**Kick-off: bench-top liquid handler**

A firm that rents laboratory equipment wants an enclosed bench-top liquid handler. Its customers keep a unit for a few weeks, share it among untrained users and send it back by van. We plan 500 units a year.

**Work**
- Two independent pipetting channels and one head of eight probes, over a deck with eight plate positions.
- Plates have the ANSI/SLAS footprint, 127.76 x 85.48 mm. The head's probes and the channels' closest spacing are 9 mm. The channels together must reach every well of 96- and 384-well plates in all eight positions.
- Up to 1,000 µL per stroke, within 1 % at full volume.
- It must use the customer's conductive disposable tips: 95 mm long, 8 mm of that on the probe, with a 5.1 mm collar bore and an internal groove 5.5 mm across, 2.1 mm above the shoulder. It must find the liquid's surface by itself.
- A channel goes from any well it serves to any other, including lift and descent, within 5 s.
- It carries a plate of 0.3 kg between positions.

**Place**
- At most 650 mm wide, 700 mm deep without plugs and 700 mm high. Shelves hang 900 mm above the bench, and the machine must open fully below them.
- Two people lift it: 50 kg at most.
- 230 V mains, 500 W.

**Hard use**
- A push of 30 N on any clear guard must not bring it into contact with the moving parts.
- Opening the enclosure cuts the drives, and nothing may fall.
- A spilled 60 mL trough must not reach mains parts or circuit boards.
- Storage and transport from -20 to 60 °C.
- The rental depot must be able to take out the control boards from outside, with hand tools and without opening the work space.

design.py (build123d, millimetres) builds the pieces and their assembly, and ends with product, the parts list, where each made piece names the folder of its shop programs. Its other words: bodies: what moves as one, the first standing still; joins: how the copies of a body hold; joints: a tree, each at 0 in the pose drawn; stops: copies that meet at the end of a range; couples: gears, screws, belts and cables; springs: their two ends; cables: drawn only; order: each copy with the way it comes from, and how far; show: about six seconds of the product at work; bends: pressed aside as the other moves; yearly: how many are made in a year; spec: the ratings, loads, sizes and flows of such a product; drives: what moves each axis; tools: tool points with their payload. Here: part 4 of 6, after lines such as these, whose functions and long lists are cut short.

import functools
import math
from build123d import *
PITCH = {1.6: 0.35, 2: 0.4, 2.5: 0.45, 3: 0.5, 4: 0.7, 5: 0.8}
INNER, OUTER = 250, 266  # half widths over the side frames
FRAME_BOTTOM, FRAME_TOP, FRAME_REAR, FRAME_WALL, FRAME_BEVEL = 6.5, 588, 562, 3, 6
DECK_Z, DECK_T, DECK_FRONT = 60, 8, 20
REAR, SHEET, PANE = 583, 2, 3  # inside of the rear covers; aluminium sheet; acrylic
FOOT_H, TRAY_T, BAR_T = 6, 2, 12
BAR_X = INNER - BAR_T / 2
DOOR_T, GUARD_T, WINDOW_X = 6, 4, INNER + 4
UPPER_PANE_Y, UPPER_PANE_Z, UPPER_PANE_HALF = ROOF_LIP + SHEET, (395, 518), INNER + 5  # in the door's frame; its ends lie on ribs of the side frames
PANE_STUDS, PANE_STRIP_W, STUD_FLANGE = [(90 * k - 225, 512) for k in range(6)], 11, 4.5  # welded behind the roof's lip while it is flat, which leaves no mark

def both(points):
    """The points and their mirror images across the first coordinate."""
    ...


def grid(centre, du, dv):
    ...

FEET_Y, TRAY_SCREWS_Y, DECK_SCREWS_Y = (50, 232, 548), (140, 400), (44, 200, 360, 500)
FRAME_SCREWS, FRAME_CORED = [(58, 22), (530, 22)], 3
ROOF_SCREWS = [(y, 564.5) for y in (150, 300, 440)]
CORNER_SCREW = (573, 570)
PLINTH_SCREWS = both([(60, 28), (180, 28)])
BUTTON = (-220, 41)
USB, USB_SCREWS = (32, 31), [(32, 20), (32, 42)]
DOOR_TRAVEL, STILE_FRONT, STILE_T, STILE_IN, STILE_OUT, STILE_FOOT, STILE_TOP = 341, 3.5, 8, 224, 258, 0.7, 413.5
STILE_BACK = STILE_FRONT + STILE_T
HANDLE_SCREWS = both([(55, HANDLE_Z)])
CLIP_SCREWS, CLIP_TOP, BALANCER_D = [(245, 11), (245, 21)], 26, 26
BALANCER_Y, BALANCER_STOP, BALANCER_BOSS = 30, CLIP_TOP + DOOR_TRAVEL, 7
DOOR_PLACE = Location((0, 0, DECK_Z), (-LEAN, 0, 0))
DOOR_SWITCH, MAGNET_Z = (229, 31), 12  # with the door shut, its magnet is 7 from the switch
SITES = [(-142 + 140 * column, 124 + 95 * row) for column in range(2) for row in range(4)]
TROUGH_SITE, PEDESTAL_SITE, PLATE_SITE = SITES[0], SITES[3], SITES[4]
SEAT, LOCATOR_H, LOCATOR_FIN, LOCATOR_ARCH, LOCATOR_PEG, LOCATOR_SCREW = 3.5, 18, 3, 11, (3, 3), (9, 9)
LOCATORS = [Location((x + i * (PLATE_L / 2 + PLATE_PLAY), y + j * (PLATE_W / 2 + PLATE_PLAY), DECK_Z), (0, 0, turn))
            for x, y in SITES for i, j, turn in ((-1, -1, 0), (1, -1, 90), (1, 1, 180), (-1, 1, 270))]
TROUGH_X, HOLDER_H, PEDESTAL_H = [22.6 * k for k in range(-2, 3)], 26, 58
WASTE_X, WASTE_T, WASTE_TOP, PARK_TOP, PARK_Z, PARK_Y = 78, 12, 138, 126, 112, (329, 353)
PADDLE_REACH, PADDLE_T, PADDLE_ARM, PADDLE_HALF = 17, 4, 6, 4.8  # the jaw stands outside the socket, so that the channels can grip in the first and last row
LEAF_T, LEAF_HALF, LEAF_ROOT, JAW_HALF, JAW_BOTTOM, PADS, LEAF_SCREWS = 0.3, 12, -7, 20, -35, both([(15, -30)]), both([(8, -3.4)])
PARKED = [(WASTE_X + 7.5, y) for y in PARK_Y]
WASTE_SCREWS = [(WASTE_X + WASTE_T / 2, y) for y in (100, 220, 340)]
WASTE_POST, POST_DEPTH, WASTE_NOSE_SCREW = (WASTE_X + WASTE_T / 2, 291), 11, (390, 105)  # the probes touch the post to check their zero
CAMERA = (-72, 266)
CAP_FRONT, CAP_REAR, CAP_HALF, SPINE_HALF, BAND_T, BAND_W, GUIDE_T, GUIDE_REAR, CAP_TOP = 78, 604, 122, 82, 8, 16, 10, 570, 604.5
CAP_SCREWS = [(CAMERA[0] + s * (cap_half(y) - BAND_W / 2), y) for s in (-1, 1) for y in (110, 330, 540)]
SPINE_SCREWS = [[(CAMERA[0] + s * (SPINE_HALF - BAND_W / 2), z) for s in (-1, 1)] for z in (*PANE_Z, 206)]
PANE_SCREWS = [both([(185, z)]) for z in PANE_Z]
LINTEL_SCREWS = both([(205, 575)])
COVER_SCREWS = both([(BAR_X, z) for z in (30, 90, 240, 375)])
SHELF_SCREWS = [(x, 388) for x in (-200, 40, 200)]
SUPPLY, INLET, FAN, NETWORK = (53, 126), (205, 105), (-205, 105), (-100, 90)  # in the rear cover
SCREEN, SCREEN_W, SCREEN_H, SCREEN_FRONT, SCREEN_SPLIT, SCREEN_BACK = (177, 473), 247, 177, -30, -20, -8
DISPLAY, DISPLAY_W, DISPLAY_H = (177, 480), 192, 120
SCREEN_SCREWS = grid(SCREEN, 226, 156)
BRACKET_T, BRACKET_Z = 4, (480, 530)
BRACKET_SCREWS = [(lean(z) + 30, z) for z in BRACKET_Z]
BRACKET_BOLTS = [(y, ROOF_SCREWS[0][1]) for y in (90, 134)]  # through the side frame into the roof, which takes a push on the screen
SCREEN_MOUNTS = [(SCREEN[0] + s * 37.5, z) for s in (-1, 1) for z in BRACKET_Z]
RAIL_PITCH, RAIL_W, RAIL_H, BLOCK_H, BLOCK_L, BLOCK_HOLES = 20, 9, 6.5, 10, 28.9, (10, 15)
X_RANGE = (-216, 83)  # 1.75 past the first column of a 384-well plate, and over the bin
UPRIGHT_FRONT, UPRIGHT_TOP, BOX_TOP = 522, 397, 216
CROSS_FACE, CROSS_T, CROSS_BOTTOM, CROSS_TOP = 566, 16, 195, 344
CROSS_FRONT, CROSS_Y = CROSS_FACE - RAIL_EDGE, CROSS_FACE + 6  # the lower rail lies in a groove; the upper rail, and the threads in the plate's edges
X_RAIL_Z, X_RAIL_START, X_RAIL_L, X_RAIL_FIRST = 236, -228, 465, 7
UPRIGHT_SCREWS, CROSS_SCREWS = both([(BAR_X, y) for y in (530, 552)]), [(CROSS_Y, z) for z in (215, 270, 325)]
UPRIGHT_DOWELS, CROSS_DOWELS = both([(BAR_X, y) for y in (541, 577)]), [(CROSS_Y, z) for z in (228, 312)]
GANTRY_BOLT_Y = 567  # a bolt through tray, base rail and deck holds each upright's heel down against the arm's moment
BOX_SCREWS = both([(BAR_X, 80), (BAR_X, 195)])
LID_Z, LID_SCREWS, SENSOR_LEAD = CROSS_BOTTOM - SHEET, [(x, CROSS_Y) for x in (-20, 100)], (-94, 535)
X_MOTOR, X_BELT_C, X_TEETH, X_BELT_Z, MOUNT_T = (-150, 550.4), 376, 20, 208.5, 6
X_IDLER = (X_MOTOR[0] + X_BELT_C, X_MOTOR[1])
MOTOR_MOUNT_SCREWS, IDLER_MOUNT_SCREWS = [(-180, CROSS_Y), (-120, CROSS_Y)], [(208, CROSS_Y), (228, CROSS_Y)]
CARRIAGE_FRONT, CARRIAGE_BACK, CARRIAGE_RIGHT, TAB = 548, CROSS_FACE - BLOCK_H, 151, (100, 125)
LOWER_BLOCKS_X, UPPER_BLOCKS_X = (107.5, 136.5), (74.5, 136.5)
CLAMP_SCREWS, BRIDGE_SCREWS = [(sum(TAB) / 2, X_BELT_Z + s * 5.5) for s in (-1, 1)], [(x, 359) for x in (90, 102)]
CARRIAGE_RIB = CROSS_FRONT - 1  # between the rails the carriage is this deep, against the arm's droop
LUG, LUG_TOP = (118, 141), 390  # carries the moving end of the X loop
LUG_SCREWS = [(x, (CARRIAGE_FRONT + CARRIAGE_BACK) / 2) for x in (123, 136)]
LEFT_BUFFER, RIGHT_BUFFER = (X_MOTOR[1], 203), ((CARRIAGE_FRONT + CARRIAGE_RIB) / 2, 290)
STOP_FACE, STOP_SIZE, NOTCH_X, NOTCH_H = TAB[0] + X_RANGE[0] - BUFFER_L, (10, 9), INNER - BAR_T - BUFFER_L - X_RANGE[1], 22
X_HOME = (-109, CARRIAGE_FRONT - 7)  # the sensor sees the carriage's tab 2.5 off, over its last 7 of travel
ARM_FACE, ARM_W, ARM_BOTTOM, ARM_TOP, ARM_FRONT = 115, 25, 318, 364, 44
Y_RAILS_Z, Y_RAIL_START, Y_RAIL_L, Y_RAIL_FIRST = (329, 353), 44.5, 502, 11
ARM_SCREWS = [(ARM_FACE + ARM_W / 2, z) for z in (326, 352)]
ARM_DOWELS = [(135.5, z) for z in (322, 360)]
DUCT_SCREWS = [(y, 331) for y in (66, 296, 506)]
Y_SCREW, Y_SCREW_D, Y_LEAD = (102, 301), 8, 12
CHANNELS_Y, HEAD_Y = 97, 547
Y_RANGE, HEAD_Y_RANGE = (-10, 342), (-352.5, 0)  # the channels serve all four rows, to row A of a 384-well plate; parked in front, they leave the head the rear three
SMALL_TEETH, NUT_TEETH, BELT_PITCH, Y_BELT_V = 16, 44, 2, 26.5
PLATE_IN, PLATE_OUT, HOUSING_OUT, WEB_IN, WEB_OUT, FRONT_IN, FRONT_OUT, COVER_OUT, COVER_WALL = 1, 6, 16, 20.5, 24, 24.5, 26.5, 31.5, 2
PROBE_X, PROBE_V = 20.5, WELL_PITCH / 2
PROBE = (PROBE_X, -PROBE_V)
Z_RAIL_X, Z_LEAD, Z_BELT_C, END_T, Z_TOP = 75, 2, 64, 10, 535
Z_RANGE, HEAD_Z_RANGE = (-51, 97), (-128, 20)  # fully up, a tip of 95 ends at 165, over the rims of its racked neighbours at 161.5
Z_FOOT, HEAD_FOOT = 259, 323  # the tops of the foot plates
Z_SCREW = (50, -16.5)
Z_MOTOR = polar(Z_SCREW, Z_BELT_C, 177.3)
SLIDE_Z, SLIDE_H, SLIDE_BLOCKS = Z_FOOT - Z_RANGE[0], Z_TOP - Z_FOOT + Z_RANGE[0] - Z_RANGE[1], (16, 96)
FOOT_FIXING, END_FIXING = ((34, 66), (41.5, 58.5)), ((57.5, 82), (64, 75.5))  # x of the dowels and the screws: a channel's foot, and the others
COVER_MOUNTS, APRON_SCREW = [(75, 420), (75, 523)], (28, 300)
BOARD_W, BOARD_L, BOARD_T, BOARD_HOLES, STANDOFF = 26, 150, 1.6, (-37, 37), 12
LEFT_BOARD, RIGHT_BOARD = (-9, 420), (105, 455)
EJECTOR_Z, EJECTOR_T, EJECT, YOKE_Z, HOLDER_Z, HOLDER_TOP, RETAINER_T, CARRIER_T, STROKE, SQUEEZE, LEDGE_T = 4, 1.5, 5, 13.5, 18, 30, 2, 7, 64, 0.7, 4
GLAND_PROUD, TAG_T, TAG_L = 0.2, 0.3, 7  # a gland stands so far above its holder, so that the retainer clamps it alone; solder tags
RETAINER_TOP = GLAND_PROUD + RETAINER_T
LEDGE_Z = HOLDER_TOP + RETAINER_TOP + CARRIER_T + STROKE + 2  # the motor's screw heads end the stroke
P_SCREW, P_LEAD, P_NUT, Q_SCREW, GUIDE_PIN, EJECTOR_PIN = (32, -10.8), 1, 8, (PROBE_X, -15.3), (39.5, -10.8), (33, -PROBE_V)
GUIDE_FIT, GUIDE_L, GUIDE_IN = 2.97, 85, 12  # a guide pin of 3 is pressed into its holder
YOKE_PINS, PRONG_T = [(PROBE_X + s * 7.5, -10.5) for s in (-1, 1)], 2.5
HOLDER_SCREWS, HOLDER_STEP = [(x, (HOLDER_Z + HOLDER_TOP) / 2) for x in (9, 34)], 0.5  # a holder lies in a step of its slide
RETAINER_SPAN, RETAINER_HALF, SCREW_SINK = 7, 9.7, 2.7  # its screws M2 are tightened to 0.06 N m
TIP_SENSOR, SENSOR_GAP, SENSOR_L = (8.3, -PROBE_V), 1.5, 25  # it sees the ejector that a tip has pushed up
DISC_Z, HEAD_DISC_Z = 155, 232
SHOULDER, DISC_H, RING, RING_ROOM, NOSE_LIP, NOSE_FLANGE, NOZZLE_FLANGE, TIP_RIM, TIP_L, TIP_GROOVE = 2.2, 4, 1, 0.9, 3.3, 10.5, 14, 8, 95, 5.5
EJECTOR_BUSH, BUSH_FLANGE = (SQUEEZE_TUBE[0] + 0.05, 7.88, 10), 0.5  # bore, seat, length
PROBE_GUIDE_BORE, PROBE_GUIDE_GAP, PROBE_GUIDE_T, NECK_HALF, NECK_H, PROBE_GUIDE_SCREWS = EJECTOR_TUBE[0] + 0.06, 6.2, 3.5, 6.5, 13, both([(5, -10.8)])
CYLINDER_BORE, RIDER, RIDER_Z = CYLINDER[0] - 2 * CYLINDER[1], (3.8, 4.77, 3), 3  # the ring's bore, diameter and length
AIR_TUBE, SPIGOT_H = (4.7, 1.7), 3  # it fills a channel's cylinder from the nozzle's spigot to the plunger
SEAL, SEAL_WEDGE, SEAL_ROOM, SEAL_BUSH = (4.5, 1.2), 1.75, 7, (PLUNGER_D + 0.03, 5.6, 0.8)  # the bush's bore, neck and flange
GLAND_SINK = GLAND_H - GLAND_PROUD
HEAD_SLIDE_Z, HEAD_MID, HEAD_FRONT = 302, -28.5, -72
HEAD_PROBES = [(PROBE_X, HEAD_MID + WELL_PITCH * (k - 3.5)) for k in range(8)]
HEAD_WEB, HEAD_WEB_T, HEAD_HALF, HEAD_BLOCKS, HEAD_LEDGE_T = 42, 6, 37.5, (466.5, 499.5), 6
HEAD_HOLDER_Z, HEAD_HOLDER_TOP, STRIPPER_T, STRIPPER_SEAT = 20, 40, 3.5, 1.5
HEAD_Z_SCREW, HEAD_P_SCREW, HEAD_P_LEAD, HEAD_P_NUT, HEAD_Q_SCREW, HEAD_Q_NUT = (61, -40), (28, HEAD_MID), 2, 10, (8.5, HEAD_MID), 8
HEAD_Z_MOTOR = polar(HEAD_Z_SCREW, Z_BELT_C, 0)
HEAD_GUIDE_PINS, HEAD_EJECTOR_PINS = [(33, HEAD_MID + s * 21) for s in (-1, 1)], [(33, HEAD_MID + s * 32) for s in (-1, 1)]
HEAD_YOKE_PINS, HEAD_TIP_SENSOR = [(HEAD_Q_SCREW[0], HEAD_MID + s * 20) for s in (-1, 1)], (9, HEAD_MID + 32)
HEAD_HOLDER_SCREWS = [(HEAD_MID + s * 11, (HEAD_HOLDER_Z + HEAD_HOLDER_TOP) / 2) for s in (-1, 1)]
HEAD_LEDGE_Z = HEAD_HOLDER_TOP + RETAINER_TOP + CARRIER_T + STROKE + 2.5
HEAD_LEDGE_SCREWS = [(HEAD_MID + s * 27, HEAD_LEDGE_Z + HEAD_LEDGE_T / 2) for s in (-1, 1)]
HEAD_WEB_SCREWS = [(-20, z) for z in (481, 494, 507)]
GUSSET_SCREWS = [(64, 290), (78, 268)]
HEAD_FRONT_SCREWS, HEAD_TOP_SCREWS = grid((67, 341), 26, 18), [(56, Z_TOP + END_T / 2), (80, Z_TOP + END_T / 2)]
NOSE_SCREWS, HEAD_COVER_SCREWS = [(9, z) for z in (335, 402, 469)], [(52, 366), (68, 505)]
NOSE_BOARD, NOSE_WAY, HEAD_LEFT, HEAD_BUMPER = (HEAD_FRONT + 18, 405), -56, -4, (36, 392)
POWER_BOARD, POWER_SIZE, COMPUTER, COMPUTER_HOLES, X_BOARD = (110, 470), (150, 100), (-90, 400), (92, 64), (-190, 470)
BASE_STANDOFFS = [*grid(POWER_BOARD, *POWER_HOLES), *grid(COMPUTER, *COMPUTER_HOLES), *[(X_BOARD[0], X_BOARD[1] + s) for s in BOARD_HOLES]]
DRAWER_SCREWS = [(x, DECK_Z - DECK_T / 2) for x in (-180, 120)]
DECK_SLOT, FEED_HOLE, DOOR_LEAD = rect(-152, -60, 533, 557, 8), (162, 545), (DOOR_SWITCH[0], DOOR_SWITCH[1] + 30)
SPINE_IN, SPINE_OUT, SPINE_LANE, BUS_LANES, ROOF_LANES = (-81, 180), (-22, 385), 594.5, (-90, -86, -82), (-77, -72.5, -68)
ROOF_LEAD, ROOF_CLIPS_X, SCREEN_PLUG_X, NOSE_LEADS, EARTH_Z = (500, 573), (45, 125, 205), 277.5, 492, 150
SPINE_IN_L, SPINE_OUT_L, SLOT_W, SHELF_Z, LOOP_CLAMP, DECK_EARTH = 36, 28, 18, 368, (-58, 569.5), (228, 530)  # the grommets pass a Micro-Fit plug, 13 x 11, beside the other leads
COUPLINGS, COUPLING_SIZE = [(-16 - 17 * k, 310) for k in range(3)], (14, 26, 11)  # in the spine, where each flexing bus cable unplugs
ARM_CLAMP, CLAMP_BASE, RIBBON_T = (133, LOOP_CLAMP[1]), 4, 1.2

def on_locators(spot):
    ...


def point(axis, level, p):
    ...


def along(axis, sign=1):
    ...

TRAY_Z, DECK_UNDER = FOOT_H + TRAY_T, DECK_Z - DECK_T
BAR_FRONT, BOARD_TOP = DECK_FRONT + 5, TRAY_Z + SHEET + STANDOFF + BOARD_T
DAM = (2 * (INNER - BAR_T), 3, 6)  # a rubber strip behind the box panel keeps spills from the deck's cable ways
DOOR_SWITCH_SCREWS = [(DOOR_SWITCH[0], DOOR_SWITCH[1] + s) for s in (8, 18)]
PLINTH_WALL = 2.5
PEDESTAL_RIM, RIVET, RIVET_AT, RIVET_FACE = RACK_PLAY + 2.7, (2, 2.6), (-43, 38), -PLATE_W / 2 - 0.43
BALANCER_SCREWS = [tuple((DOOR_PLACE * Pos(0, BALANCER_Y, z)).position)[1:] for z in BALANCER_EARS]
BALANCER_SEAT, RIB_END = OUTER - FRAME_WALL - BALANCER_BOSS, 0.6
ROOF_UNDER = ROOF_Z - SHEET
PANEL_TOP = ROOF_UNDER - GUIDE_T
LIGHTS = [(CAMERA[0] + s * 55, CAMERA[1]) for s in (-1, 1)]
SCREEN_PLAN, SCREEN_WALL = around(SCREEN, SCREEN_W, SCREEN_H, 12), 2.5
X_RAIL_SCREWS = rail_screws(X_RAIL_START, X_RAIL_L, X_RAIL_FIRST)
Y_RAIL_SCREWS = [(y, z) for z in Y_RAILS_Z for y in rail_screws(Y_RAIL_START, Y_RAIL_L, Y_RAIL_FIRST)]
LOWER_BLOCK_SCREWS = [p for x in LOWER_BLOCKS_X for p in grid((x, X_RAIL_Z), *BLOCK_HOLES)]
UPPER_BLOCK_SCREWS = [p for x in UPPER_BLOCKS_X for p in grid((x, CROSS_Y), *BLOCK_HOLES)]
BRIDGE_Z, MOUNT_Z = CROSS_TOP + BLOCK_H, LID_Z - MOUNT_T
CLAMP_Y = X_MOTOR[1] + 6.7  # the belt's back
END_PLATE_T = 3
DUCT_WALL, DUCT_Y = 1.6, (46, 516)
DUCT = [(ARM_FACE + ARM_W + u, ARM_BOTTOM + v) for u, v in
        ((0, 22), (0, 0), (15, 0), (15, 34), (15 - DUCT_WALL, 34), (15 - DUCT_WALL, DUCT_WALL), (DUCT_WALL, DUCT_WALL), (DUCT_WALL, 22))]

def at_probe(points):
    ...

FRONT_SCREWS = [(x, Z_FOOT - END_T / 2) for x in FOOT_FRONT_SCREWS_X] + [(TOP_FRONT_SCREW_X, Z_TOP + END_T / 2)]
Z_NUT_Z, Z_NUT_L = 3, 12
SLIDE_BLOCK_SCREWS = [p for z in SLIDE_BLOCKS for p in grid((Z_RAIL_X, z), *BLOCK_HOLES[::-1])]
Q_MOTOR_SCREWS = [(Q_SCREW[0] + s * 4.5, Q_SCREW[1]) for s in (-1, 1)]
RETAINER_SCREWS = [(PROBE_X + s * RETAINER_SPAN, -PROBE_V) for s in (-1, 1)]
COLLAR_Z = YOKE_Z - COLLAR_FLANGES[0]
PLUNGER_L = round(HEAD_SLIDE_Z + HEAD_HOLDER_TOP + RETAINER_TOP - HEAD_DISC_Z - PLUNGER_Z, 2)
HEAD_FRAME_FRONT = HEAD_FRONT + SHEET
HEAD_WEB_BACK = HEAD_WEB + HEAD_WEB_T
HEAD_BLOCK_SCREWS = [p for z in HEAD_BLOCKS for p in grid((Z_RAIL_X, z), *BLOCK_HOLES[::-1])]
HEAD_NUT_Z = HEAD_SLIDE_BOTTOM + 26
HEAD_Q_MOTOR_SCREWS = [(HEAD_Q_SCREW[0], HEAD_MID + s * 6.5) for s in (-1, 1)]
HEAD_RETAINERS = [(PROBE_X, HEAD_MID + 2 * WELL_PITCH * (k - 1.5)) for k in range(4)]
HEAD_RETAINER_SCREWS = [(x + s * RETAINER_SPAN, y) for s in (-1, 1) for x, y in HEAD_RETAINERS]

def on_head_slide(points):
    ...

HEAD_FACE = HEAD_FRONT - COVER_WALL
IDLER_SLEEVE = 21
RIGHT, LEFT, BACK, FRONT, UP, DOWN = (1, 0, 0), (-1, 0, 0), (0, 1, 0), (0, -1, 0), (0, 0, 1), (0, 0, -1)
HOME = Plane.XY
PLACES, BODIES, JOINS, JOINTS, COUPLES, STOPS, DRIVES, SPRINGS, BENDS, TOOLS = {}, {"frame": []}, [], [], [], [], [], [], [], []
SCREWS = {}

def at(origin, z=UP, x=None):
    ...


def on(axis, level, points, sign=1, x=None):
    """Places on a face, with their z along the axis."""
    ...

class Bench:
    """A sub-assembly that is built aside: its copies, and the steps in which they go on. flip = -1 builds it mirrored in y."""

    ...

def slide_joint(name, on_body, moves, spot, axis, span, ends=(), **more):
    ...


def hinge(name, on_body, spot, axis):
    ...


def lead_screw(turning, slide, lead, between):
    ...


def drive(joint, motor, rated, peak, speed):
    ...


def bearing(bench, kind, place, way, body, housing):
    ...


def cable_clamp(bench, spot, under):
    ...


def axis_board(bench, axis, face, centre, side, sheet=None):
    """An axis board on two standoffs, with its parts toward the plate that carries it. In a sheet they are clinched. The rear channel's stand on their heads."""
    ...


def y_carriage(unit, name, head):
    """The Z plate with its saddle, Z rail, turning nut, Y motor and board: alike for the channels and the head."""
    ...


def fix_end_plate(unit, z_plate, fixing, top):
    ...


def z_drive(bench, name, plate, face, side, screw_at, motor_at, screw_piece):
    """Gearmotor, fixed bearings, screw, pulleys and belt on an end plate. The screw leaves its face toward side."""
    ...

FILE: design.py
def probes(bench, name, holder, spots, head):
    """Cylinders, couplers, ejectors and plungers on their holder."""
    kind = "Head " if head else "Channel "
    rear = "" if bench.flip > 0 else "Rear "
    disc = HEAD_DISC_Z - HEAD_SLIDE_Z if head else DISC_Z - SLIDE_Z
    squeezed, lifted = (0, 0) if head else (SQUEEZE, EJECT)
    low, top, plate_top = (HEAD_HOLDER_Z, HEAD_HOLDER_TOP, EJECTOR_Z + STRIPPER_T) if head else (HOLDER_Z, HOLDER_TOP, EJECTOR_Z + EJECTOR_T)
    q_at, p_at, sensor_at = (HEAD_Q_SCREW, HEAD_P_SCREW, HEAD_TIP_SENSOR) if head else (Q_SCREW, P_SCREW, TIP_SENSOR)
    ejector_pins, guide_pins, clamps = (HEAD_EJECTOR_PINS, HEAD_GUIDE_PINS, HEAD_RETAINER_SCREWS) if head else ([EJECTOR_PIN], [GUIDE_PIN], RETAINER_SCREWS)
    deck, seat_z = top + RETAINER_TOP, low if head else low - TAG_T

    def own(channel_piece, head_piece):
        return head_piece if head else rear + channel_piece.lower() if rear else channel_piece

    bench.put("Guide pin", on("z", top - GUIDE_IN, guide_pins), UP, join=(holder, "press"), travel=20)
    bench.put("Tip sensor", on("z", plate_top + EJECT + SENSOR_GAP, [sensor_at]), UP, join=(holder, "glue"), travel=30)
    q_name = "Head squeeze motor" if head else "Squeeze motor"
    q_motor = bench.unit(q_name, q_name + " screw", on("z", top, [q_at], -1)[0], UP, f"{name} Q screw")
    if head:
        bench.screws("ISO4762 M2x8", "z", top - 5, HEAD_Q_MOTOR_SCREWS, -1)
    else:
        bench.screws("ISO4762 M1.6x6", "z", top - 4, Q_MOTOR_SCREWS, -1)
    lid = top + GLAND_PROUD - SEAL_BUSH[2]
    for k, spot in enumerate(spots, 1):  # each cartridge is welded by laser in its fixture, and tested for leaks
        cartridge = bench.aside(f"cartridge {k}")
        nozzle = cartridge.put("Nozzle", on("z", disc, [spot])[0])
        if not head:
            cartridge.put("Air tube", on("z", disc + NOZZLE_FLANGE + SPIGOT_H, [spot]), UP, join=(nozzle, "weld"), travel=20)
        tube = cartridge.put(kind + "cylinder", on("z", disc + NOZZLE_FLANGE, [spot])[0], UP, join=(nozzle, "weld"), travel=100)
        cartridge.put("Seal gland", on("z", top - GLAND_SINK, [spot]), UP, join=(tube, "weld"), travel=20)
        bench.take(cartridge, UP, 220)
        plunger = bench.aside(f"plunger {k}")
        plunger.put("Piston rod", on("z", deck - PLUNGER_L, [spot]), body=f"{name} piston")
        plunger.put("Seal bush", on("z", lid, [spot]), DOWN, travel=110)
        plunger.put("Piston O-ring", on("z", lid - 0.4 * SEAL[1], [spot]), DOWN, travel=110)
        plunger.put("Guide ring", on("z", deck - PLUNGER_L + RIDER_Z, [spot]), body=f"{name} piston", in_place="opened")
        bench.take(plunger, UP, 110)
    retainers = bench.put("Head seal retainer" if head else "Seal retainer", on("z", top + GLAND_PROUD, HEAD_RETAINERS if head else spots, 1, (bench.flip, 0, 0)), UP, travel=100)
    tagged = clamps[:len(retainers)]
    bench.put("Solder tag", [at((x, y, deck), UP, LEFT if head and y > HEAD_MID else (bench.flip, 0, 0)) for x, y in tagged], UP, travel=60)
    bench.screws("ISO4762 M2x8", "z", deck + TAG_T, tagged, 1)
    bench.screws("ISO4762 M2x8", "z", deck, clamps[len(retainers):], 1)

    # The head's sleeves and ejector tubes are soldered into their plates on a master block of cylinders, which lines them up and sets the noses level
    sleeve, noses = bench.aside("squeeze sleeves", f"{name} squeeze", -squeezed), []
    yoke_bench = sleeve if head else sleeve.aside("yoke")
    yoke = yoke_bench.put(own("Squeeze yoke", "Squeeze plate"), at((0, 0, YOKE_Z)))
    yoke_bench.dowels("4x24" if head else "3x16", "z", YOKE_Z, HEAD_YOKE_PINS if head else YOKE_PINS, 1, yoke, UP)
    for k, spot in enumerate(spots, 1):
        one = sleeve.aside(f"sleeve {k}") if head else sleeve
        tube = one.put(kind + "squeeze tube", on("z", disc + NOSE_FLANGE, [spot])[0])
        noses += one.put("Squeeze nose", on("z", disc, [spot]), DOWN, join=(tube, "weld"), travel=20)
        if head:
            sleeve.take(one, DOWN, 20)
            JOINS.append([tube, yoke, "solder"])
    q_nut = sleeve.put("Head squeeze nut", on("z", low, [q_at], -1)[0], DOWN, travel=20) if head else yoke
    ejector_stop = yoke
    if not head:
        ejector_stop = sleeve.put("Squeeze collar", at((*PROBE, COLLAR_Z)), UP, join=(tube, "weld"), travel=20)
        sleeve.take(yoke_bench, FRONT, 20)
    bench.take(sleeve, DOWN, 220)
    rings = bench.put("Coupler O-ring" if head else "Spread O-ring", on("z", disc + DISC_H + (RING / 2 if head else 0), spots), DOWN, travel=20)
    discs = bench.put("Stop disc", on("z", disc, spots), DOWN, travel=20)
    BENDS.extend([ring, nose] for ring, nose in zip(rings, noses))

    rest = plate_top + lifted
    if not head:  # the spring carries the guard's signal from this tag to the ejector
        bench.put("Guard tag", on("z", seat_z, ejector_pins, 1, (0, bench.flip, 0)), DOWN, travel=20)
    springs = bench.put(kind + "ejector spring", on("z", rest, ejector_pins), DOWN, travel=30)
    ejector = bench.aside("ejectors", f"{name} ejector", lifted)
    plate = ejector.put(own("Ejector plate", "Stripper plate"), at((0, 0, EJECTOR_Z)))
    end, striker = disc + TIP_RIM - EJECT, plate
    tubes = ejector.put(kind + "ejector tube", on("z", end if head else end + BUSH_FLANGE, spots), DOWN, join=(plate, "solder" if head else "weld"), travel=20)
    if not head:
        ejector.put("Ejector bush", on("z", end, spots), DOWN, join=(tubes, "press"), travel=20)
        striker = ejector.put("Ejector bush", on("z", plate_top + BUSH_FLANGE, spots, -1)[0], UP, join=(tubes, "press"), travel=20)
    bench.take(ejector, DOWN, 220)
    shoulders = bench.put("Head shoulder screw" if head else "Shoulder screw", on("z", seat_z, ejector_pins, -1), DOWN, travel=30)
    SPRINGS.extend({"copy": spring, "from": [ejector.body, bench.spot(point("z", rest, p))], "to": [bench.body, bench.spot(point("z", seat_z, p))]} for spring, p in zip(springs, ejector_pins))

    piston = bench.aside("carrier", f"{name} piston")
    carrier = piston.put(own("Piston carrier", "Piston bar"), at((0, 0, deck)))
    nut = piston.put("Head piston nut" if head else "Piston nut", on("z", deck, [p_at])[0], UP, travel=20)
    bench.take(piston, UP, 100)
    bench.screws("ISO4762 M2.5x10", "z", deck + CARRIER_T - SCREW_SINK, spots, 1, piston.body)

    centre = bench.spot(point("z", low, spots[len(spots) // 2]))
    hinge(f"{name} Q screw", bench.body, bench.spot(point("z", top, q_at)), UP)
    # The encoder stops the sleeve at SQUEEZE; with no tip on, it could go on until its lip meets the disc
    slide_joint(f"{name} Q", bench.body, sleeve.body, centre, UP, (squeezed - RING_ROOM, squeezed), ([noses[0], discs[0]], [yoke, holder]))
    COUPLES.append({"follows": f"{name} Q screw", "drive": f"{name} Q", "ratio": -360 / PITCH[4 if head else 3], "between": [q_motor[1], q_nut], **({"unit": True} if head else {})})
    drive(f"{name} Q", q_motor, *((350, 500) if head else (60, 120)), 2)  # 0.2 N m on M4, 25 mNm on M3, 20 % efficient; a ring asks 25 N
    slide_joint(f"{name} ejector", bench.body, ejector.body, centre, UP, [round(s, 2) for s in (seat_z - low - lifted, (YOKE_Z if head else COLLAR_Z - BUSH_FLANGE) - squeezed - rest)],
                ([plate, shoulders[0]], [striker, ejector_stop]),
                **({} if head else {"after": {f"{name} Z": 60, f"{name} tip": -12}}))
    return carrier, nut, retainers[0]


def piston_drive(bench, name, motor_piece, standard, level, thick, centre, pitch):
    motor = bench.unit(motor_piece, motor_piece + " screw", on("z", level + thick, [centre], -1)[0], UP, f"{name} P screw")
    heads = bench.screws(standard, "z", level, grid(centre, pitch, pitch), -1)
    hinge(f"{name} P screw", bench.body, bench.spot(point("z", level, centre)), UP)
    return motor, heads[-1]


def channel(name, flip):
    def own(piece):
        return piece if flip > 0 else "Rear " + piece.lower()

    unit = Bench(name, f"{name} carriage", Pos(0, CHANNELS_Y, 0), flip)
    plate, blocks, y_nut = y_carriage(unit, name, False)
    foot = unit.aside("foot")
    foot_plate = foot.put(own("Foot plate"))
    foot.put("Probe guide", at((*PROBE, Z_FOOT - END_T), UP, (flip, 0, 0)), DOWN, travel=30)
    foot.screws("ISO7380 M3x12", "z", Z_FOOT - END_T - PROBE_GUIDE_T, at_probe(PROBE_GUIDE_SCREWS), -1)
    z_screw = z_drive(foot, name, foot_plate, Z_FOOT, 1, Z_SCREW, Z_MOTOR, "Z screw")
    unit.take(foot, FRONT, 60)
    fix_end_plate(unit, plate, FOOT_FIXING, Z_FOOT)

    slide = unit.aside("slide", f"{name} slide", SLIDE_Z)
    body = slide.put(own("Slide"))
    slide.put("Z block", [at((Z_RAIL_X, -PLATE_OUT, z), FRONT, UP) for z in SLIDE_BLOCKS], BACK, travel=30)
    slide.screws("ISO4762 M3x6", "y", -WEB_OUT + 4.5, SLIDE_BLOCK_SCREWS, -1)
    z_nut = slide.put("Z nut", on("z", Z_NUT_Z, [Z_SCREW])[0], DOWN, travel=30)
    p_motor, p_stop = piston_drive(slide, name, "Piston motor", "ISO4762 M2x6", LEDGE_Z, LEDGE_T, P_SCREW, 15.4)
    probe = slide.aside("probe")
    holder = probe.put(own("Cylinder holder"))
    carrier, p_nut, retainer = probes(probe, name, holder, [PROBE], False)
    slide.take(probe, DOWN, 150)
    slide.screws("ISO10642 M3x10", "y", -WEB_OUT, HOLDER_SCREWS, -1)
    unit.take(slide, UP, 420)

    top = unit.aside("top")
    top_plate = top.put(own("Top plate"))
    JOINS.append([bearing(top, "Bearing F684", on("z", Z_TOP, [Z_SCREW], -1)[0], DOWN, f"{name} Z screw", top_plate), z_screw, "press"])
    unit.take(top, UP, 30)
    fix_end_plate(unit, plate, END_FIXING, Z_TOP + END_T)
    face = unit.aside("front plate")
    sheet = face.put("Front plate", at((0, -FRONT_OUT if flip > 0 else -FRONT_IN, 0)))
    face.clinch("Clinch standoff M3x3", sheet, "y", -FRONT_IN, [*COVER_MOUNTS, APRON_SCREW], 1)
    face.screws("ISO7380 M3x3", "y", -FRONT_IN - 3, [APRON_SCREW], -1)
    axis_board(face, "y", -FRONT_IN, LEFT_BOARD, 1, sheet)
    unit.take(face, FRONT, 40)
    unit.screws("ISO7380 M3x6", "y", -FRONT_OUT, FRONT_SCREWS, -1)
    unit.put(own("Channel cover"), HOME, FRONT, travel=50)
    unit.screws("ISO7380 M3x4", "y", -FRONT_OUT - 2, COVER_MOUNTS, -1)
    tip = unit.put("Tip", on("z", DISC_Z, [PROBE])[0], DOWN, f"{name} tip", travel=30)

    end = unit.spot(point("z", DISC_Z, PROBE))
    disc, ring = [f"{piece}-{len(PLACES[piece])}" for piece in ("Stop disc", "Spread O-ring")]
    slide_joint(f"{name} Z", unit.body, slide.body, unit.spot((Z_RAIL_X, -12, SLIDE_Z + 56)), UP, Z_RANGE, ([body, foot_plate], [body, top_plate]))
    slide_joint(f"{name} P", slide.body, f"{name} piston", slide.spot(point("z", HOLDER_TOP, PROBE)), UP, (0, STROKE), ([carrier, retainer], [carrier, p_stop]))
    # Once released and pushed off, the tip falls into the bin
    slide_joint(f"{name} tip", slide.body, f"{name} tip", end, UP, (-12, 0), (None, [tip, disc]), comes_out=True, holds_by=[ring, tip], after={f"{name} Z": 60})
    lead_screw(f"{name} Z screw", f"{name} Z", Z_LEAD, [z_screw, z_nut])
    lead_screw(f"{name} P screw", f"{name} P", P_LEAD, [p_motor[1], p_nut])
    drive(f"{name} P", p_motor, 20, 40, 30)  # 8 mNm on a lead of 1, 40 % efficient
    TOOLS.append({"on": disc, "at": end, "payload_kg": 0.15})  # two channels carry one plate
    return unit, plate, blocks, y_nut


def head():
    name = "head"
    unit = Bench(name, "head carriage", Pos(0, HEAD_Y, 0))
    plate, *_ = y_carriage(unit, name, True)
    unit.put("Head gusset", HOME, FRONT, travel=8)
    unit.screws("ISO7380 M3x6", "y", -PLATE_OUT - SHEET, GUSSET_SCREWS, -1)
    foot = unit.aside("foot")
    foot_plate = foot.put("Head foot")
    end_ring = bearing(foot, "Bearing F684", on("z", HEAD_FOOT, [HEAD_Z_SCREW])[0], UP, "head Z screw", foot_plate)
    unit.take(foot, FRONT, 80)
    fix_end_plate(unit, plate, END_FIXING, HEAD_FOOT)

    slide = unit.aside("slide", "head slide")
    body = slide.put("Head slide")
    slide.put("Z block", [at((Z_RAIL_X, -PLATE_OUT, z), FRONT, UP) for z in HEAD_BLOCKS], BACK, travel=30)
    slide.screws("ISO4762 M3x6", "y", -PLATE_OUT - BLOCK_H - 3.5, HEAD_BLOCK_SCREWS, -1)
    z_nut = slide.put("Z nut", on("z", HEAD_NUT_Z, [HEAD_Z_SCREW])[0], DOWN, travel=50)
    pump = slide.aside("pump")
    pump.put("Head web")
    row = pump.aside("probes", rise=HEAD_SLIDE_Z)
    holder = row.put("Cylinder block")
    carrier, p_nut, retainer = probes(row, name, holder, HEAD_PROBES, True)
    pump.take(row, LEFT, 60)
    pump.screws("ISO10642 M3x12", "x", HEAD_WEB_BACK, on_head_slide(HEAD_HOLDER_SCREWS), 1)
    ledge = pump.aside("piston motor", rise=HEAD_SLIDE_Z)
    ledge.put("Head ledge")
    p_motor, p_stop = piston_drive(ledge, name, "Head piston motor", "ISO4762 M2.5x10", HEAD_LEDGE_Z, HEAD_LEDGE_T, HEAD_P_SCREW, 23)
    pump.take(ledge, UP, 220)
    pump.screws("ISO10642 M3x12", "x", HEAD_WEB_BACK, on_head_slide(HEAD_LEDGE_SCREWS), 1)
    slide.take(pump, LEFT, 60)
    slide.screws("ISO10642 M3x12", "x", HEAD_WEB, HEAD_WEB_SCREWS, -1)
    unit.take(slide, UP, 330)

    top = unit.aside("top")
    top_plate = top.put("Head top plate")
    z_screw = z_drive(top, name, top_plate, Z_TOP, -1, HEAD_Z_SCREW, HEAD_Z_MOTOR, "Head Z screw")
    unit.take(top, UP, 240)
    JOINS.append([end_ring, z_screw, "press"])
    fix_end_plate(unit, plate, END_FIXING, Z_TOP + END_T)
    face = unit.aside("front plate")
    sheet = face.put("Head front plate")
    face.clinch("Clinch nut M3", sheet, "y", HEAD_FRAME_FRONT, NOSE_SCREWS + HEAD_COVER_SCREWS, 1)
    axis_board(face, "x", HEAD_LEFT, NOSE_BOARD, -1, sheet)
    unit.take(face, FRONT, 100)
    unit.screws("ISO7380 M3x8", "y", HEAD_FRONT, HEAD_FRONT_SCREWS + HEAD_TOP_SCREWS, -1)
    unit.put("Head nose", HOME, FRONT, travel=50)
    unit.put("Head cover", HOME, FRONT, travel=100)
    unit.screws("ISO7380 M3x6", "y", HEAD_FACE, NOSE_SCREWS + HEAD_COVER_SCREWS, -1)

    slide_joint("head Z", unit.body, slide.body, unit.spot((Z_RAIL_X, -12, sum(HEAD_BLOCKS) / 2)), UP, HEAD_Z_RANGE, ([body, foot_plate], [body, top_plate]), after={"head Y": -200})
    slide_joint("head P", slide.body, "head piston", row.spot((PROBE_X, HEAD_MID, HEAD_HOLDER_TOP)), UP, (0, STROKE), ([carrier, retainer], [carrier, p_stop]))
    lead_screw("head Z screw", "head Z", Z_LEAD, [z_screw, z_nut])
    lead_screw("head P screw", "head P", HEAD_P_LEAD, [p_motor[1], p_nut])
    drive("head P", p_motor, 80, 160, 30)  # 50 mNm on a lead of 2, 50 % efficient
    TOOLS.append({"on": "Cylinder block-1", "at": unit.spot((PROBE_X, HEAD_MID, HEAD_DISC_Z)), "payload_kg": 0.02})
    return unit

# -------------------------------------------------------------------------------------------------------- Arm and gantry


def arm():
    bench = Bench("arm", "arm")
    bench.put("X carriage")
    bridge = bench.aside("bridge")
    bridge.put("X bridge")
    bridge.put("X block", on("z", CROSS_TOP, [(x, CROSS_Y) for x in UPPER_BLOCKS_X]), DOWN, travel=20)
    bridge.screws("ISO4762 M3x6", "z", BRIDGE_Z + 3.5, UPPER_BLOCK_SCREWS, 1)
    beam = bench.aside("beam")
    beam.dowels("4x16", "y", CARRIAGE_FRONT - 10, ARM_DOWELS, 1, beam.put("Arm beam"), BACK)
    beam.put("Y rail", [at((ARM_FACE, Y_RAIL_START, z), LEFT) for z in Y_RAILS_Z], LEFT, travel=20)
    beam.screws("ISO4762 M3x8", "x", ARM_FACE - 3, Y_RAIL_SCREWS, -1)
    beam.put("Cable duct", HOME, RIGHT, travel=20)
    beam.screws("ISO7380 M3x6", "x", DUCT[0][0] + DUCT_WALL, DUCT_SCREWS, 1)
    bench.take(beam, FRONT, 30)
    bench.screws("ISO10642 M5x30", "y", CARRIAGE_RIB, ARM_SCREWS[:1], 1)
    bench.screws("ISO10642 M5x20", "y", CARRIAGE_BACK, ARM_SCREWS[1:], 1)
    bench.take(bridge, BACK, 40)
    bench.screws("ISO10642 M4x16", "y", CARRIAGE_FRONT, BRIDGE_SCREWS, -1)
    for place in on("y", CROSS_FACE, [(x, X_RAIL_Z) for x in LOWER_BLOCKS_X], -1):
        bench.put("X block", place, BACK, travel=20)
    bench.screws("ISO4762 M3x6", "y", CARRIAGE_FRONT + 4.5, LOWER_BLOCK_SCREWS, -1)
    loop = bench.aside("loop arm")
    loop.put("Loop arm")
    cable_clamp(loop, ARM_CLAMP, LUG_TOP)
    bench.take(loop, UP, 20)
    bench.screws("ISO7380 M3x8", "z", LUG_TOP + SHEET, LUG_SCREWS, 1)
    home_stop = bench.put("Bumper", on("y", CARRIAGE_FRONT, [(100, 341)])[0], FRONT, join=("X carriage-1", "glue"), travel=10)

    front, front_plate, _, front_nut = channel("front", 1)
    rear, rear_plate, _, _ = channel("rear", -1)
    between = [front.put("Bumper", on("y", -PLATE_IN, [(80, 341)], -1)[0], BACK, join=(front_plate, "glue"), travel=10), rear_plate]
    head_stop = rear.put("Bumper", on("y", -COVER_OUT, [HEAD_BUMPER])[0], FRONT, join=("Rear channel cover-1", "glue"), travel=10)
    for unit in (head(), rear, front):
        bench.take(unit, FRONT)
    bench.put("Y screw", on("y", ARM_FRONT, [Y_SCREW])[0], FRONT)
    bench.screws("ISO10642 M4x25", "y", CARRIAGE_RIB, [Y_SCREW], 1)
    buffer = bench.put("Y buffer", on("y", ARM_FRONT, [Y_SCREW])[0], FRONT, travel=30)
    bench.put("Arm end plate", HOME, FRONT, join=(buffer, "glue"), travel=20)
    bench.screws("ISO10642 M3x10", "y", ARM_FRONT - END_PLATE_T, ARM_SCREWS, -1)
    bench.screws("ISO7380 M4x12", "y", ARM_FRONT - END_PLATE_T, [Y_SCREW], -1)

    up = {"front Z": Z_RANGE[1], "rear Z": Z_RANGE[1]}
    slide_joint("front Y", "arm", "front carriage", [ARM_FACE - 5, CHANNELS_Y - 25, 341], BACK, Y_RANGE, ([front_nut, buffer], between), after={**up, "rear Y": Y_RANGE[1]})
    slide_joint("rear Y", "arm", "rear carriage", [ARM_FACE - 5, CHANNELS_Y + 25, 341], BACK, Y_RANGE, (between, None), after={**up, "front Y": Y_RANGE[0]})
    slide_joint("head Y", "arm", "head carriage", [ARM_FACE - 5, HEAD_Y - 25, 341], BACK, HEAD_Y_RANGE, (["Head cover-1", head_stop], ["Head Z plate-1", home_stop]),
                after={**up, "front Y": Y_RANGE[0], "rear Y": Y_RANGE[0]})
    return bench


def gantry():
    bench = Bench("gantry")
    bench.put("Cross plate")
    lid = bench.put("Box lid", HOME, DOWN, travel=40)
    bench.screws("ISO7380 M4x10", "z", LID_Z, LID_SCREWS, -1)
    bench.put("Lid grommet", on("z", LID_Z, [SENSOR_LEAD])[0], DOWN, join=(lid, "snap"), travel=10)
    bench.put("X rail", at((X_RAIL_START, CROSS_FACE, X_RAIL_Z), FRONT), FRONT, travel=20)
    bench.screws("ISO4762 M3x8", "y", CROSS_FACE - 3, [(x, X_RAIL_Z) for x in X_RAIL_SCREWS], -1)
    bench.put("X rail", at((X_RAIL_START, CROSS_Y, CROSS_TOP)), UP, travel=20)
    bench.screws("ISO4762 M3x8", "z", CROSS_TOP + 3, [(x, CROSS_Y) for x in X_RAIL_SCREWS], 1)
    bench.take(arm(), RIGHT, 320)

    motor_end = bench.aside("X motor")
    motor_end.put("Motor mount")
    motor = motor_end.unit("X motor", "X motor shaft", on("z", MOUNT_Z, [X_MOTOR], 1, LEFT)[0], DOWN, "X rotor")
    motor_end.screws("ISO10642 M3x10", "z", LID_Z, grid(X_MOTOR, 31, 31), 1)
    pulley = motor_end.put("X pulley", on("z", X_BELT_Z - 11.3, [X_MOTOR], 1, LEFT)[0], UP, "X rotor", travel=30)
    SCREWS["Set screw M3x6"] = "ISO4026 M3x6"
    motor_end.put("Set screw M3x6", on("x", X_MOTOR[0] - 8, [(X_MOTOR[1], X_BELT_Z - 7.5)], -1)[0], LEFT, "X rotor", travel=10)
    bench.take(motor_end, DOWN, 60)
    bench.screws("ISO4762 M4x16", "z", MOUNT_Z, MOTOR_MOUNT_SCREWS, -1)
    bench.put("X buffer", on("x", STOP_FACE, [LEFT_BUFFER])[0], RIGHT, travel=20)
    bench.put("Home sensor", on("z", CROSS_BOTTOM, [X_HOME])[0], UP, travel=20)
    bench.screws("ISO7380 M3x12", "z", CROSS_BOTTOM + 6, [X_HOME], 1)
    bench.put("Idler mount", HOME, DOWN, travel=20)
    bench.screws("ISO4762 M4x16", "z", MOUNT_Z, IDLER_MOUNT_SCREWS, -1)
    bench.unit("Idler sleeve", "Idler wheel", on("z", LID_Z, [X_IDLER])[0], UP, "X idler")
    bench.screws("ISO7380 M5x30", "z", LID_Z + IDLER_SLEEVE, [X_IDLER], 1)
    band = bench.put("X belt", on("z", X_BELT_Z, [X_MOTOR])[0], in_place="wound")
    bench.put("Belt clamp", HOME, None, "arm", path=[[0, 3, 0], [-300, 0, 0], [0, -30, 0], [0, 0, 400]])  # in behind the belt, round its pulley
    bench.screws("ISO7380 M3x12", "y", CARRIAGE_FRONT, CLAMP_SCREWS, -1, "arm")

    slide_joint("X", "frame", "arm", [sum(TAB) / 2, CLAMP_Y - 0.7, X_BELT_Z], RIGHT, X_RANGE, (["X carriage-1", "X buffer-1"], ["X carriage-1", "X buffer-2"]),
                after={"front Z": Z_RANGE[1], "rear Z": Z_RANGE[1]})
    hinge("X rotor", "frame", [*X_MOTOR, MOUNT_Z], DOWN)
    hinge("X idler", "frame", [*X_IDLER, X_BELT_Z], DOWN)
    # The carriage is clamped to the belt's rear run, so one turn of the pulley moves it by its teeth times their pitch
    COUPLES.append({"follows": "X rotor", "drive": "X", "ratio": 360 / (X_TEETH * BELT_PITCH), "between": [pulley, "Belt clamp-1"], "belt": band})
    COUPLES.append({"follows": "X idler", "drive": "X rotor", "between": ["Idler wheel-1", pulley], "belt": band})
    drive("X", motor, 30, 60, 400)  # 0.19 N m of the motor's 0.55 on a radius of 6.37
    return bench


# -------------------------------------------------------------------------------------------------------- Base and enclosure


def on_site(site, dx=0, dz=0):
    return at((site[0] + dx, site[1], DECK_Z + SEAT + dz))


def base(machine):
    machine.put("Base tray")
    machine.put("Base rail", [at((s * BAR_X, 0, 0)) for s in (-1, 1)], UP, travel=60)
    machine.screws("ISO7380 M4x10", "z", FOOT_H, both([(BAR_X, y) for y in TRAY_SCREWS_Y]), -1)
    feet = both([(BAR_X, y) for y in FEET_Y])
    machine.put("Rubber foot", on("z", 0, feet), DOWN, travel=20)
    machine.screws("ISO7380 M4x12", "z", 3, feet, -1)
    machine.put("USB socket", on("x", -INNER, [USB], -1)[0], LEFT, travel=20)
    machine.screws("ISO7380 M3x16", "x", BAR_T - INNER, USB_SCREWS, 1)
    plinth = machine.aside("plinth")
    plinth.put("Plinth")
    plinth.put("Power button", on("y", 0, [BUTTON], -1)[0], FRONT, travel=40)
    plinth.put("Button nut", on("y", PLINTH_WALL, [BUTTON])[0], BACK, travel=40)
    machine.take(plinth, FRONT, 50)
    machine.screws("TAPPING 3.5x13", "y", DECK_FRONT + TRAY_T, PLINTH_SCREWS, 1)

    deck = machine.aside("deck")
    deck.dowels("4x16", "z", DECK_UNDER + 1, UPRIGHT_DOWELS, 1, deck.put("Deck"), UP)
    deck.put("Locator", LOCATORS, UP, travel=30)
    deck.screws("ISO10642 M3x8", "z", DECK_Z + SEAT, on_locators(LOCATOR_SCREW), 1)
    deck.dowels("6x20", "z", WASTE_TOP - POST_DEPTH, [WASTE_POST], 1, deck.put("Waste block", HOME, UP, travel=30), UP)
    deck.screws("ISO7380 M3x6", "x", WASTE_X, [WASTE_NOSE_SCREW], -1)
    for piece, side in (("Left upright", -1), ("Right upright", 1)):
        deck.put(piece, at((side * BAR_X, 0, 0)), UP, travel=30)
    deck.screws("ISO10642 M4x16", "z", DECK_UNDER, UPRIGHT_SCREWS + WASTE_SCREWS, -1)
    deck.put("Door switch", on("z", DECK_Z, [DOOR_SWITCH])[0], UP, travel=30)
    deck.screws("ISO7380 M3x8", "z", DECK_Z + 3, DOOR_SWITCH_SCREWS, 1)
    deck.put("Lead seal", on("z", DECK_Z, [DOOR_LEAD])[0], UP, join=("Deck-1", "glue"), travel=20)  # keeps spills from running down the switch's lead
    deck.put("Toothed washer", on("z", DECK_Z, [DECK_EARTH])[0], UP, travel=20)
    deck.put("Ring terminal", on("z", DECK_Z + 0.5, [DECK_EARTH], 1, LEFT)[0], UP, travel=20)
    deck.screws("ISO7380 M4x8", "z", DECK_Z + 1.25, [DECK_EARTH], 1)
    machine.take(deck, UP, 60)
    machine.screws("ISO10642 M4x16", "z", DECK_Z, both([(BAR_X, y) for y in DECK_SCREWS_Y]), 1)
    machine.screws("ISO4762 M4x65", "z", FOOT_H, both([(BAR_X, GANTRY_BOLT_Y)]), -1)

    def pads(site):
        first = 4 * SITES.index(site)
        return [f"Locator-{first + k}" for k in range(1, 5)]

    for piece, site in (("Microplate", PLATE_SITE), ("Trough holder", TROUGH_SITE), ("Tip pedestal", PEDESTAL_SITE)):
        copy = machine.put(piece, on_site(site), UP, travel=40)
        JOINS.extend([copy, pad, "rests"] for pad in pads(site))
    machine.put("Rivet", Location(on_site(PEDESTAL_SITE)) * Location(on("y", RIVET_FACE, [RIVET_AT], -1)[0]), FRONT, travel=10)
    machine.put("Trough", [on_site(TROUGH_SITE, x, HOLDER_H) for x in TROUGH_X], UP, join=("Trough holder-1", "rests"), travel=40)
    machine.put("Tip rack", on_site(PEDESTAL_SITE, dz=PEDESTAL_H), UP, join=("Tip pedestal-1", "rests"), travel=30)
    for spot, turn in zip(PARKED, (0, 180)):
        paddle = Bench(f"paddle at {spot[1]}", base=Location((*spot, PARK_Z), (0, 0, turn)))
        copy = paddle.put("Paddle")
        paddle.put("Paddle socket", HOME, UP, join=(copy, "press"), travel=20)
        leaf = paddle.put("Paddle leaf", HOME, DOWN, travel=20)
        paddle.screws("ISO7380 M3x4", "y", LEAF_T - PADDLE_REACH, LEAF_SCREWS, 1)
        paddle.put("Grip pad", on("y", LEAF_T - PADDLE_REACH, PADS, -1), BACK, join=(leaf, "glue"), travel=6)
        machine.take(paddle, UP, 30)
        JOINS.append([copy, "Waste block-1", "rests"])
    machine.put("Waste bin", HOME, UP, join=("Deck-1", "rests"), travel=100)

    machine.take(gantry(), UP, 400)
    for side in (-1, 1):
        machine.dowels("4x20", "x", side * (INNER - 1), CROSS_DOWELS, -side, "Cross plate-1", along("x", side))
        machine.screws("ISO4762 M5x16", "x", side * (INNER - 5.5), CROSS_SCREWS, side)
    machine.put("Spill dam", at((0, UPRIGHT_FRONT + DAM[1] / 2, DECK_Z)), FRONT, join=("Deck-1", "glue"), travel=20)
    machine.put("Box panel", HOME, FRONT, travel=30)
    machine.screws("ISO7380 M4x8", "y", UPRIGHT_FRONT - SHEET, BOX_SCREWS, -1)
    machine.put("X buffer", on("x", INNER - BAR_T, [RIGHT_BUFFER], -1)[0], LEFT, travel=20)


def electronics(machine):
    """The leads are plugged in with the drawer drawn out; each has 250 of slack for that, which isn't drawn"""
    drawer = machine.aside("drawer")
    drawer.clinch("Clinch standoff M3x14", drawer.put("Board drawer"), "z", TRAY_Z, BASE_STANDOFFS, -1)
    for piece, centre in (("Power board", POWER_BOARD), ("Computer", COMPUTER), ("Axis board", X_BOARD)):
        drawer.put(piece, on("z", BOARD_TOP - BOARD_T, [centre])[0], UP, travel=60)
    drawer.screws("ISO7380 M3x6", "z", BOARD_TOP, BASE_STANDOFFS, 1)
    machine.take(drawer, BACK, 260)
    machine.screws("ISO7380 M4x12", "y", REAR + 2 * SHEET, DRAWER_SCREWS, 1)


def side_frame(machine, side):
    bench = machine.aside("left side" if side < 0 else "right side")
    inward = along("x", -side)
    frame = bench.put("Left side frame" if side < 0 else "Right side frame")
    bench.put("Side window", at((side * (WINDOW_X + GUARD_T / 2), 0, 0)), inward, join=(frame, "glue"), travel=20)
    back = DOOR_PLACE * Pos(side * (OUTER - FRAME_WALL), BALANCER_Y, 0)
    channel = bench.place("Balancer", back * Rot(0, 0, 90 + 90 * side))
    bench.step(channel + bench.place("Balancer shoe", back * Pos(0, 0, CLIP_TOP - 10) * Rot(0, 90 + 90 * side, 0), "door"), inward, 20)
    bench.screws("TAPPING 3.5x9.5", "x", side * (BALANCER_SEAT - 3), BALANCER_SCREWS, -side)
    machine.take(bench, along("x", side), 40)
    machine.screws("ISO10642 M4x25", "x", side * OUTER, FRAME_SCREWS, side)


# The earth stud is a screw in a clinch nut, which is pressed in before coating and masked. On it, from the cover inward:
# the inlet's lead under a nut of its own, then the supply's and the deck's
EARTH_STACK = [("Ring terminal", 2, RIGHT), ("Toothed washer", 2.75, RIGHT), ("Nut M4", 3.25, RIGHT),
               ("Ring terminal", 6.45, LEFT), ("Ring terminal", 7.2, UP), ("Toothed washer", 7.95, RIGHT), ("Nut M4", 8.45, RIGHT)]


def enclosure(machine):
    side_frame(machine, -1)
    side_frame(machine, 1)
    door = Bench("door", "door", DOOR_PLACE)
    pane = door.put("Door pane")
    for piece in ("Left stile", "Right stile"):
        door.put(piece, HOME, FRONT, join=(pane, "glue"), travel=20)  # with foam tape, which lets the acrylic grow
    door.put("Door magnet", on("y", STILE_BACK, [(DOOR_SWITCH[0], MAGNET_Z)])[0], BACK, join=(pane, "glue"), travel=10)
    door.put("Door handle", HOME, FRONT, travel=20)
    door.screws("ISO7380 M3x12", "y", STILE_BACK, HANDLE_SCREWS, 1)
    machine.take(door, door.way(UP), 560)
    shoes = Bench("shoes", "door", DOOR_PLACE)
    shoes.screws("ISO7380 M3x5", "y", STILE_BACK + 2, both(CLIP_SCREWS), 1)
    machine.steps += shoes.steps
    slide_joint("door", "frame", "door", door.spot((0, STILE_FRONT, 200)), door.way(UP), (0, DOOR_TRAVEL), (["Left stile-1", "Plinth-1"], ["Balancer shoe-1", "Balancer-1"]),
                holds_by=["Balancer-1", "Balancer shoe-1"])

    roof = machine.aside("roof")
    sheet = roof.put("Roof")
    roof.clinch("Clinch nut M3", sheet, "y", REAR - SHEET, LINTEL_SCREWS, -1)
    roof.clinch("Clinch nut M4", sheet, "x", INNER - SHEET, BRACKET_BOLTS, -1)
    for side in (-1, 1):
        roof.clinch("Clinch standoff M3x16", sheet, "x", side * (INNER - SHEET), [CORNER_SCREW], -side)
    roof.put("Cable clip", on("z", ROOF_UNDER, [(x, ROOF_LEAD[0]) for x in ROOF_CLIPS_X], -1), DOWN, join=(sheet, "glue"), travel=10)
    lip, behind = Bench("lip", base=DOOR_PLACE), UPPER_PANE_Y + GUARD_T
    JOINS.extend([sheet, stud, "weld"] for stud in lip.put("Weld stud", on("y", UPPER_PANE_Y, PANE_STUDS), BACK, travel=20))
    lip.put("Upper pane", HOME, path=[lip.way((0, 11, 0)), lip.way((0, 0, -40))])
    lip.put("Pane strip", at((0, behind, 0)), BACK, travel=20)
    lip.put("Nut M3", on("y", behind + SHEET, PANE_STUDS), BACK, travel=20)
    roof.steps += lip.steps
    roof.put("Roof band", HOME, UP, travel=20)
    roof.put("Roof cap", HOME, UP, travel=20)
    roof.put("Light guide", HOME, DOWN, travel=20)
    panel = roof.aside("camera")
    plate = panel.put("Camera panel")
    panel.clinch("Clinch standoff M3x14", plate, "z", PANEL_TOP - SHEET, grid(CAMERA, 28, 28), -1)
    panel.put("Camera", on("z", PANEL_TOP + STANDOFF, [CAMERA])[0], UP, travel=30)
    panel.screws("ISO7380 M3x6", "z", PANEL_TOP + STANDOFF + BOARD_T, grid(CAMERA, 28, 28), 1)
    panel.put("Light strip", on("z", PANEL_TOP, LIGHTS), UP, join=(plate, "glue"), travel=20)
    roof.take(panel, DOWN, 40)
    roof.screws("TAPPING 3.5x30", "z", PANEL_TOP - SHEET, CAP_SCREWS, -1)
    machine.take(roof, door.way(UP), 180)
    for side in (-1, 1):
        machine.screws("TAPPING 3.5x13", "x", side * (INNER - SHEET), ROOF_SCREWS, -side)

    back = machine.aside("back")
    outside = REAR + SHEET
    cover, earth = back.put("Rear cover"), [(INLET[0], EARTH_Z)]
    back.clinch("Clinch nut M4", cover, "y", REAR, earth, -1)
    back.clinch("Clinch standoff M3x14", cover, "y", REAR, SPINE_SCREWS[0] + SPINE_SCREWS[2], -1)
    back.put("Power supply", at(point("y", REAR, SUPPLY), FRONT), FRONT, travel=50)
    back.screws("ISO7380 M4x6", "y", outside, grid(SUPPLY, 150, 50), 1)
    back.put("Fan", at(point("y", REAR, FAN), FRONT), FRONT, travel=50)
    back.screws("ISO7380 M4x30", "y", outside, grid(FAN, 50, 50), 1)
    back.put("Nut M4", on("y", REAR - 25, grid(FAN, 50, 50), -1), FRONT, travel=20)
    back.put("Mains inlet", at(point("y", REAR, INLET), BACK), FRONT, travel=40)
    back.put("Network socket", at(point("y", REAR, NETWORK), BACK), FRONT, travel=40)
    back.screws("ISO7380 M3x6", "y", outside, [(c[0] + s * 20, c[1]) for c in (INLET, NETWORK) for s in (-1, 1)], 1)
    back.put("Toothed washer", on("y", outside, earth), BACK, travel=20)
    back.screws("ISO7380 M4x16", "y", outside + 0.5, earth, 1)
    for piece, level, way in EARTH_STACK:
        back.put(piece, on("y", REAR - level, earth, -1, way), FRONT, travel=20)
    tray = back.aside("shelf")
    shelf = tray.put("Cable shelf")
    tray.clinch("Clinch nut M3", shelf, "y", REAR - SHEET, SHELF_SCREWS, -1)
    cable_clamp(tray, LOOP_CLAMP, SHELF_Z)
    back.take(tray, FRONT, 30)
    back.screws("ISO7380 M3x6", "y", outside, SHELF_SCREWS, 1)
    for piece, slot, sheet in (("Spine grommet", SPINE_IN, cover), ("Shelf grommet", SPINE_OUT, shelf)):
        back.put(piece, on("y", outside, [slot], -1)[0], BACK, join=(sheet, "snap"), travel=10)
    back.put("Rear window", HOME, FRONT, travel=30)
    lintel = back.aside("lintel")
    lintel.clinch("Clinch standoff M3x14", lintel.put("Rear lintel"), "y", REAR, SPINE_SCREWS[1], -1)
    back.take(lintel, BACK, 30)
    back.screws("ISO7380 M3x8", "y", outside, sum(PANE_SCREWS, []), 1)
    back.put("Nut M3", on("y", REAR - PANE, sum(PANE_SCREWS, []), -1), FRONT, travel=20)
    back.put("Spine plate", HOME, FRONT, travel=30)
    back.screws("ISO7380 M3x12", "y", REAR - PANE - SHEET, SPINE_SCREWS[0] + SPINE_SCREWS[1], -1)
    machine.take(back, BACK, 70)
    machine.screws("ISO7380 M4x8", "y", outside, COVER_SCREWS, 1)
    machine.screws("ISO7380 M3x6", "y", outside, LINTEL_SCREWS, 1)
    for side in (-1, 1):
        machine.screws("ISO7380 M3x6", "x", side * OUTER, [CORNER_SCREW], side)
    machine.put("Bus coupling", on("y", outside, COUPLINGS), BACK, join=(cover, "glue"), travel=20)  # the harness is laid in, and then the spine is shut
    machine.put("Spine band", HOME, BACK, travel=30)
    machine.put("Spine", HOME, BACK, travel=30)
    machine.screws("ISO7380 M3x12", "y", CAP_REAR, sum(SPINE_SCREWS, []), 1)

    screen = machine.aside("screen")
    bezel = screen.put("Screen bezel")
    screen.put("Display", at(point("y", SCREEN_FRONT + SCREEN_WALL, DISPLAY), FRONT), BACK, join=(bezel, "glue"), travel=20)
    screen.put("Screen back", HOME, BACK, travel=20)
    screen.screws("TAPPING 3.5x19", "y", SCREEN_BACK, SCREEN_SCREWS, 1)
    screen.put("Screen bracket", HOME, BACK, travel=20)
    screen.screws("TAPPING 3.5x13", "y", SCREEN_BACK + BRACKET_T, SCREEN_MOUNTS, 1)
    machine.take(screen, RIGHT, 260)
    machine.screws("TAPPING 3.5x13", "x", OUTER + BRACKET_T, BRACKET_SCREWS, 1)
    machine.screws("ISO7380 M4x25", "x", OUTER + BRACKET_T, BRACKET_BOLTS, 1)


MACHINE = Bench("machine")
base(MACHINE)
enclosure(MACHINE)
electronics(MACHINE)


# ======================================================================================================== Cables
#
# Rail            Source                                      Feeds
# 230 V 2.5 A     inlet with switch and 6.3 A fuse            the supply, in a shut box; earth goes to the rear cover's stud, and on to the supply and the deck
# 48 V 10 A       supply                                      the power board: six step-down converters of 5 A, each behind a fuse
# 24 V logic 5 A  converter                                   the axis boards' logic, encoders and sensors, with a fuse of 1 A for each bus leg; lights 1 A, fan 0.5 A
# 5 V 5 A         converter                                   computer, behind a fuse of 5 A; through its USB sockets the camera and the display
# 24 V drive 5 A  four converters behind the door's switches  one each for X (2.8 A), the two channels (2.6 A rated) and the head (3.3 A rated), each behind a fuse of 4 A
# A suppressor diode on each drive rail takes what a braking motor returns.
# There is no stop button. The door has two contacts: one, in series with the computer's RUN line, holds the 48 V switch on, and the other enables
# the drive converters. Either stops the drives, and the lead screws hold the Z axes. The computer reads the door and the switched 48 V,
# pauses the run, and raises RUN again only when the user resumes it.
#
# Load                            Driver or input                                     Cable
# X motor 2 A, its encoder        base axis board, stepper driver of 2.5 A            X motor lead
# X home sensor                   base axis board, sensor input                       sensor lead
# Y motors 1 A, their encoders    each unit's right board, three-phase of 2.5 A       bus through spine, X loop and Y loop; two Y leads
# Z motors 1 A, their encoders    each unit's left board, three-phase of 2.5 A        bus jumper; two Z leads
# piston motors 0.5 A and 1 A     each unit's left board, stepper driver              piston loop
# squeeze motors 0.1 A and 0.3 A  each unit's left board, H-bridge                    squeeze loop
# tip sensors, level electrodes   each unit's left board, input and capacitance meter  short leads to the squeeze motor, then the squeeze loop
# the channels' ejector tubes     the capacitance meter's driven shield               guard lead, then the squeeze loop
# door switch                     power board                                         door lead
# fan, light bars                 power board, 24 V logic                             fan lead; light lead through the spine
# button, camera, display, ports  computer                                            their own leads
# Each driver's current is set for its motor and measured. Y and Z take 2 A at most, only at low speed, and not both at once.
# Y, Z, piston and squeeze axes creep to their stops at low current; Y and Z then take their zero from the encoder's first index pulse.
# With tips on, the head seeks the parked rear channel's bumper, not the rear stop over the box.
# CAN runs at 250 kbit/s from a crystal on each board. The last board of each of the four legs has its jumper shut on 240 ohm, which makes 60 in all.
# The bus is a high-flex flat cable of 8 x 0.25 mm2, 9 x 1.2, with two cores for the drive rail and three for ground; every moving loop has a radius of 10 thicknesses or more.
# Frame, box panel, lid, drawer and base tray are earthed from the deck through their screws, whose seats are masked when they are coated.
# Leads end in keyed plugs or on screw terminals, and the Y and Z loops are tied at their ends; plugs and ties aren't drawn

CABLES = []
BUS_D, LEAD_D, USB_D, FLAT_T, PLUG_RISE = 3.2, 3, 4, 1, 2.4
PLUG_IN = 7  # a bus plug's terminals lie so deep in its socket
BUS_END = BOARD_L / 2 - PLUG_IN
LOOP = 30  # a corner of a rolling loop is as round as its runs allow
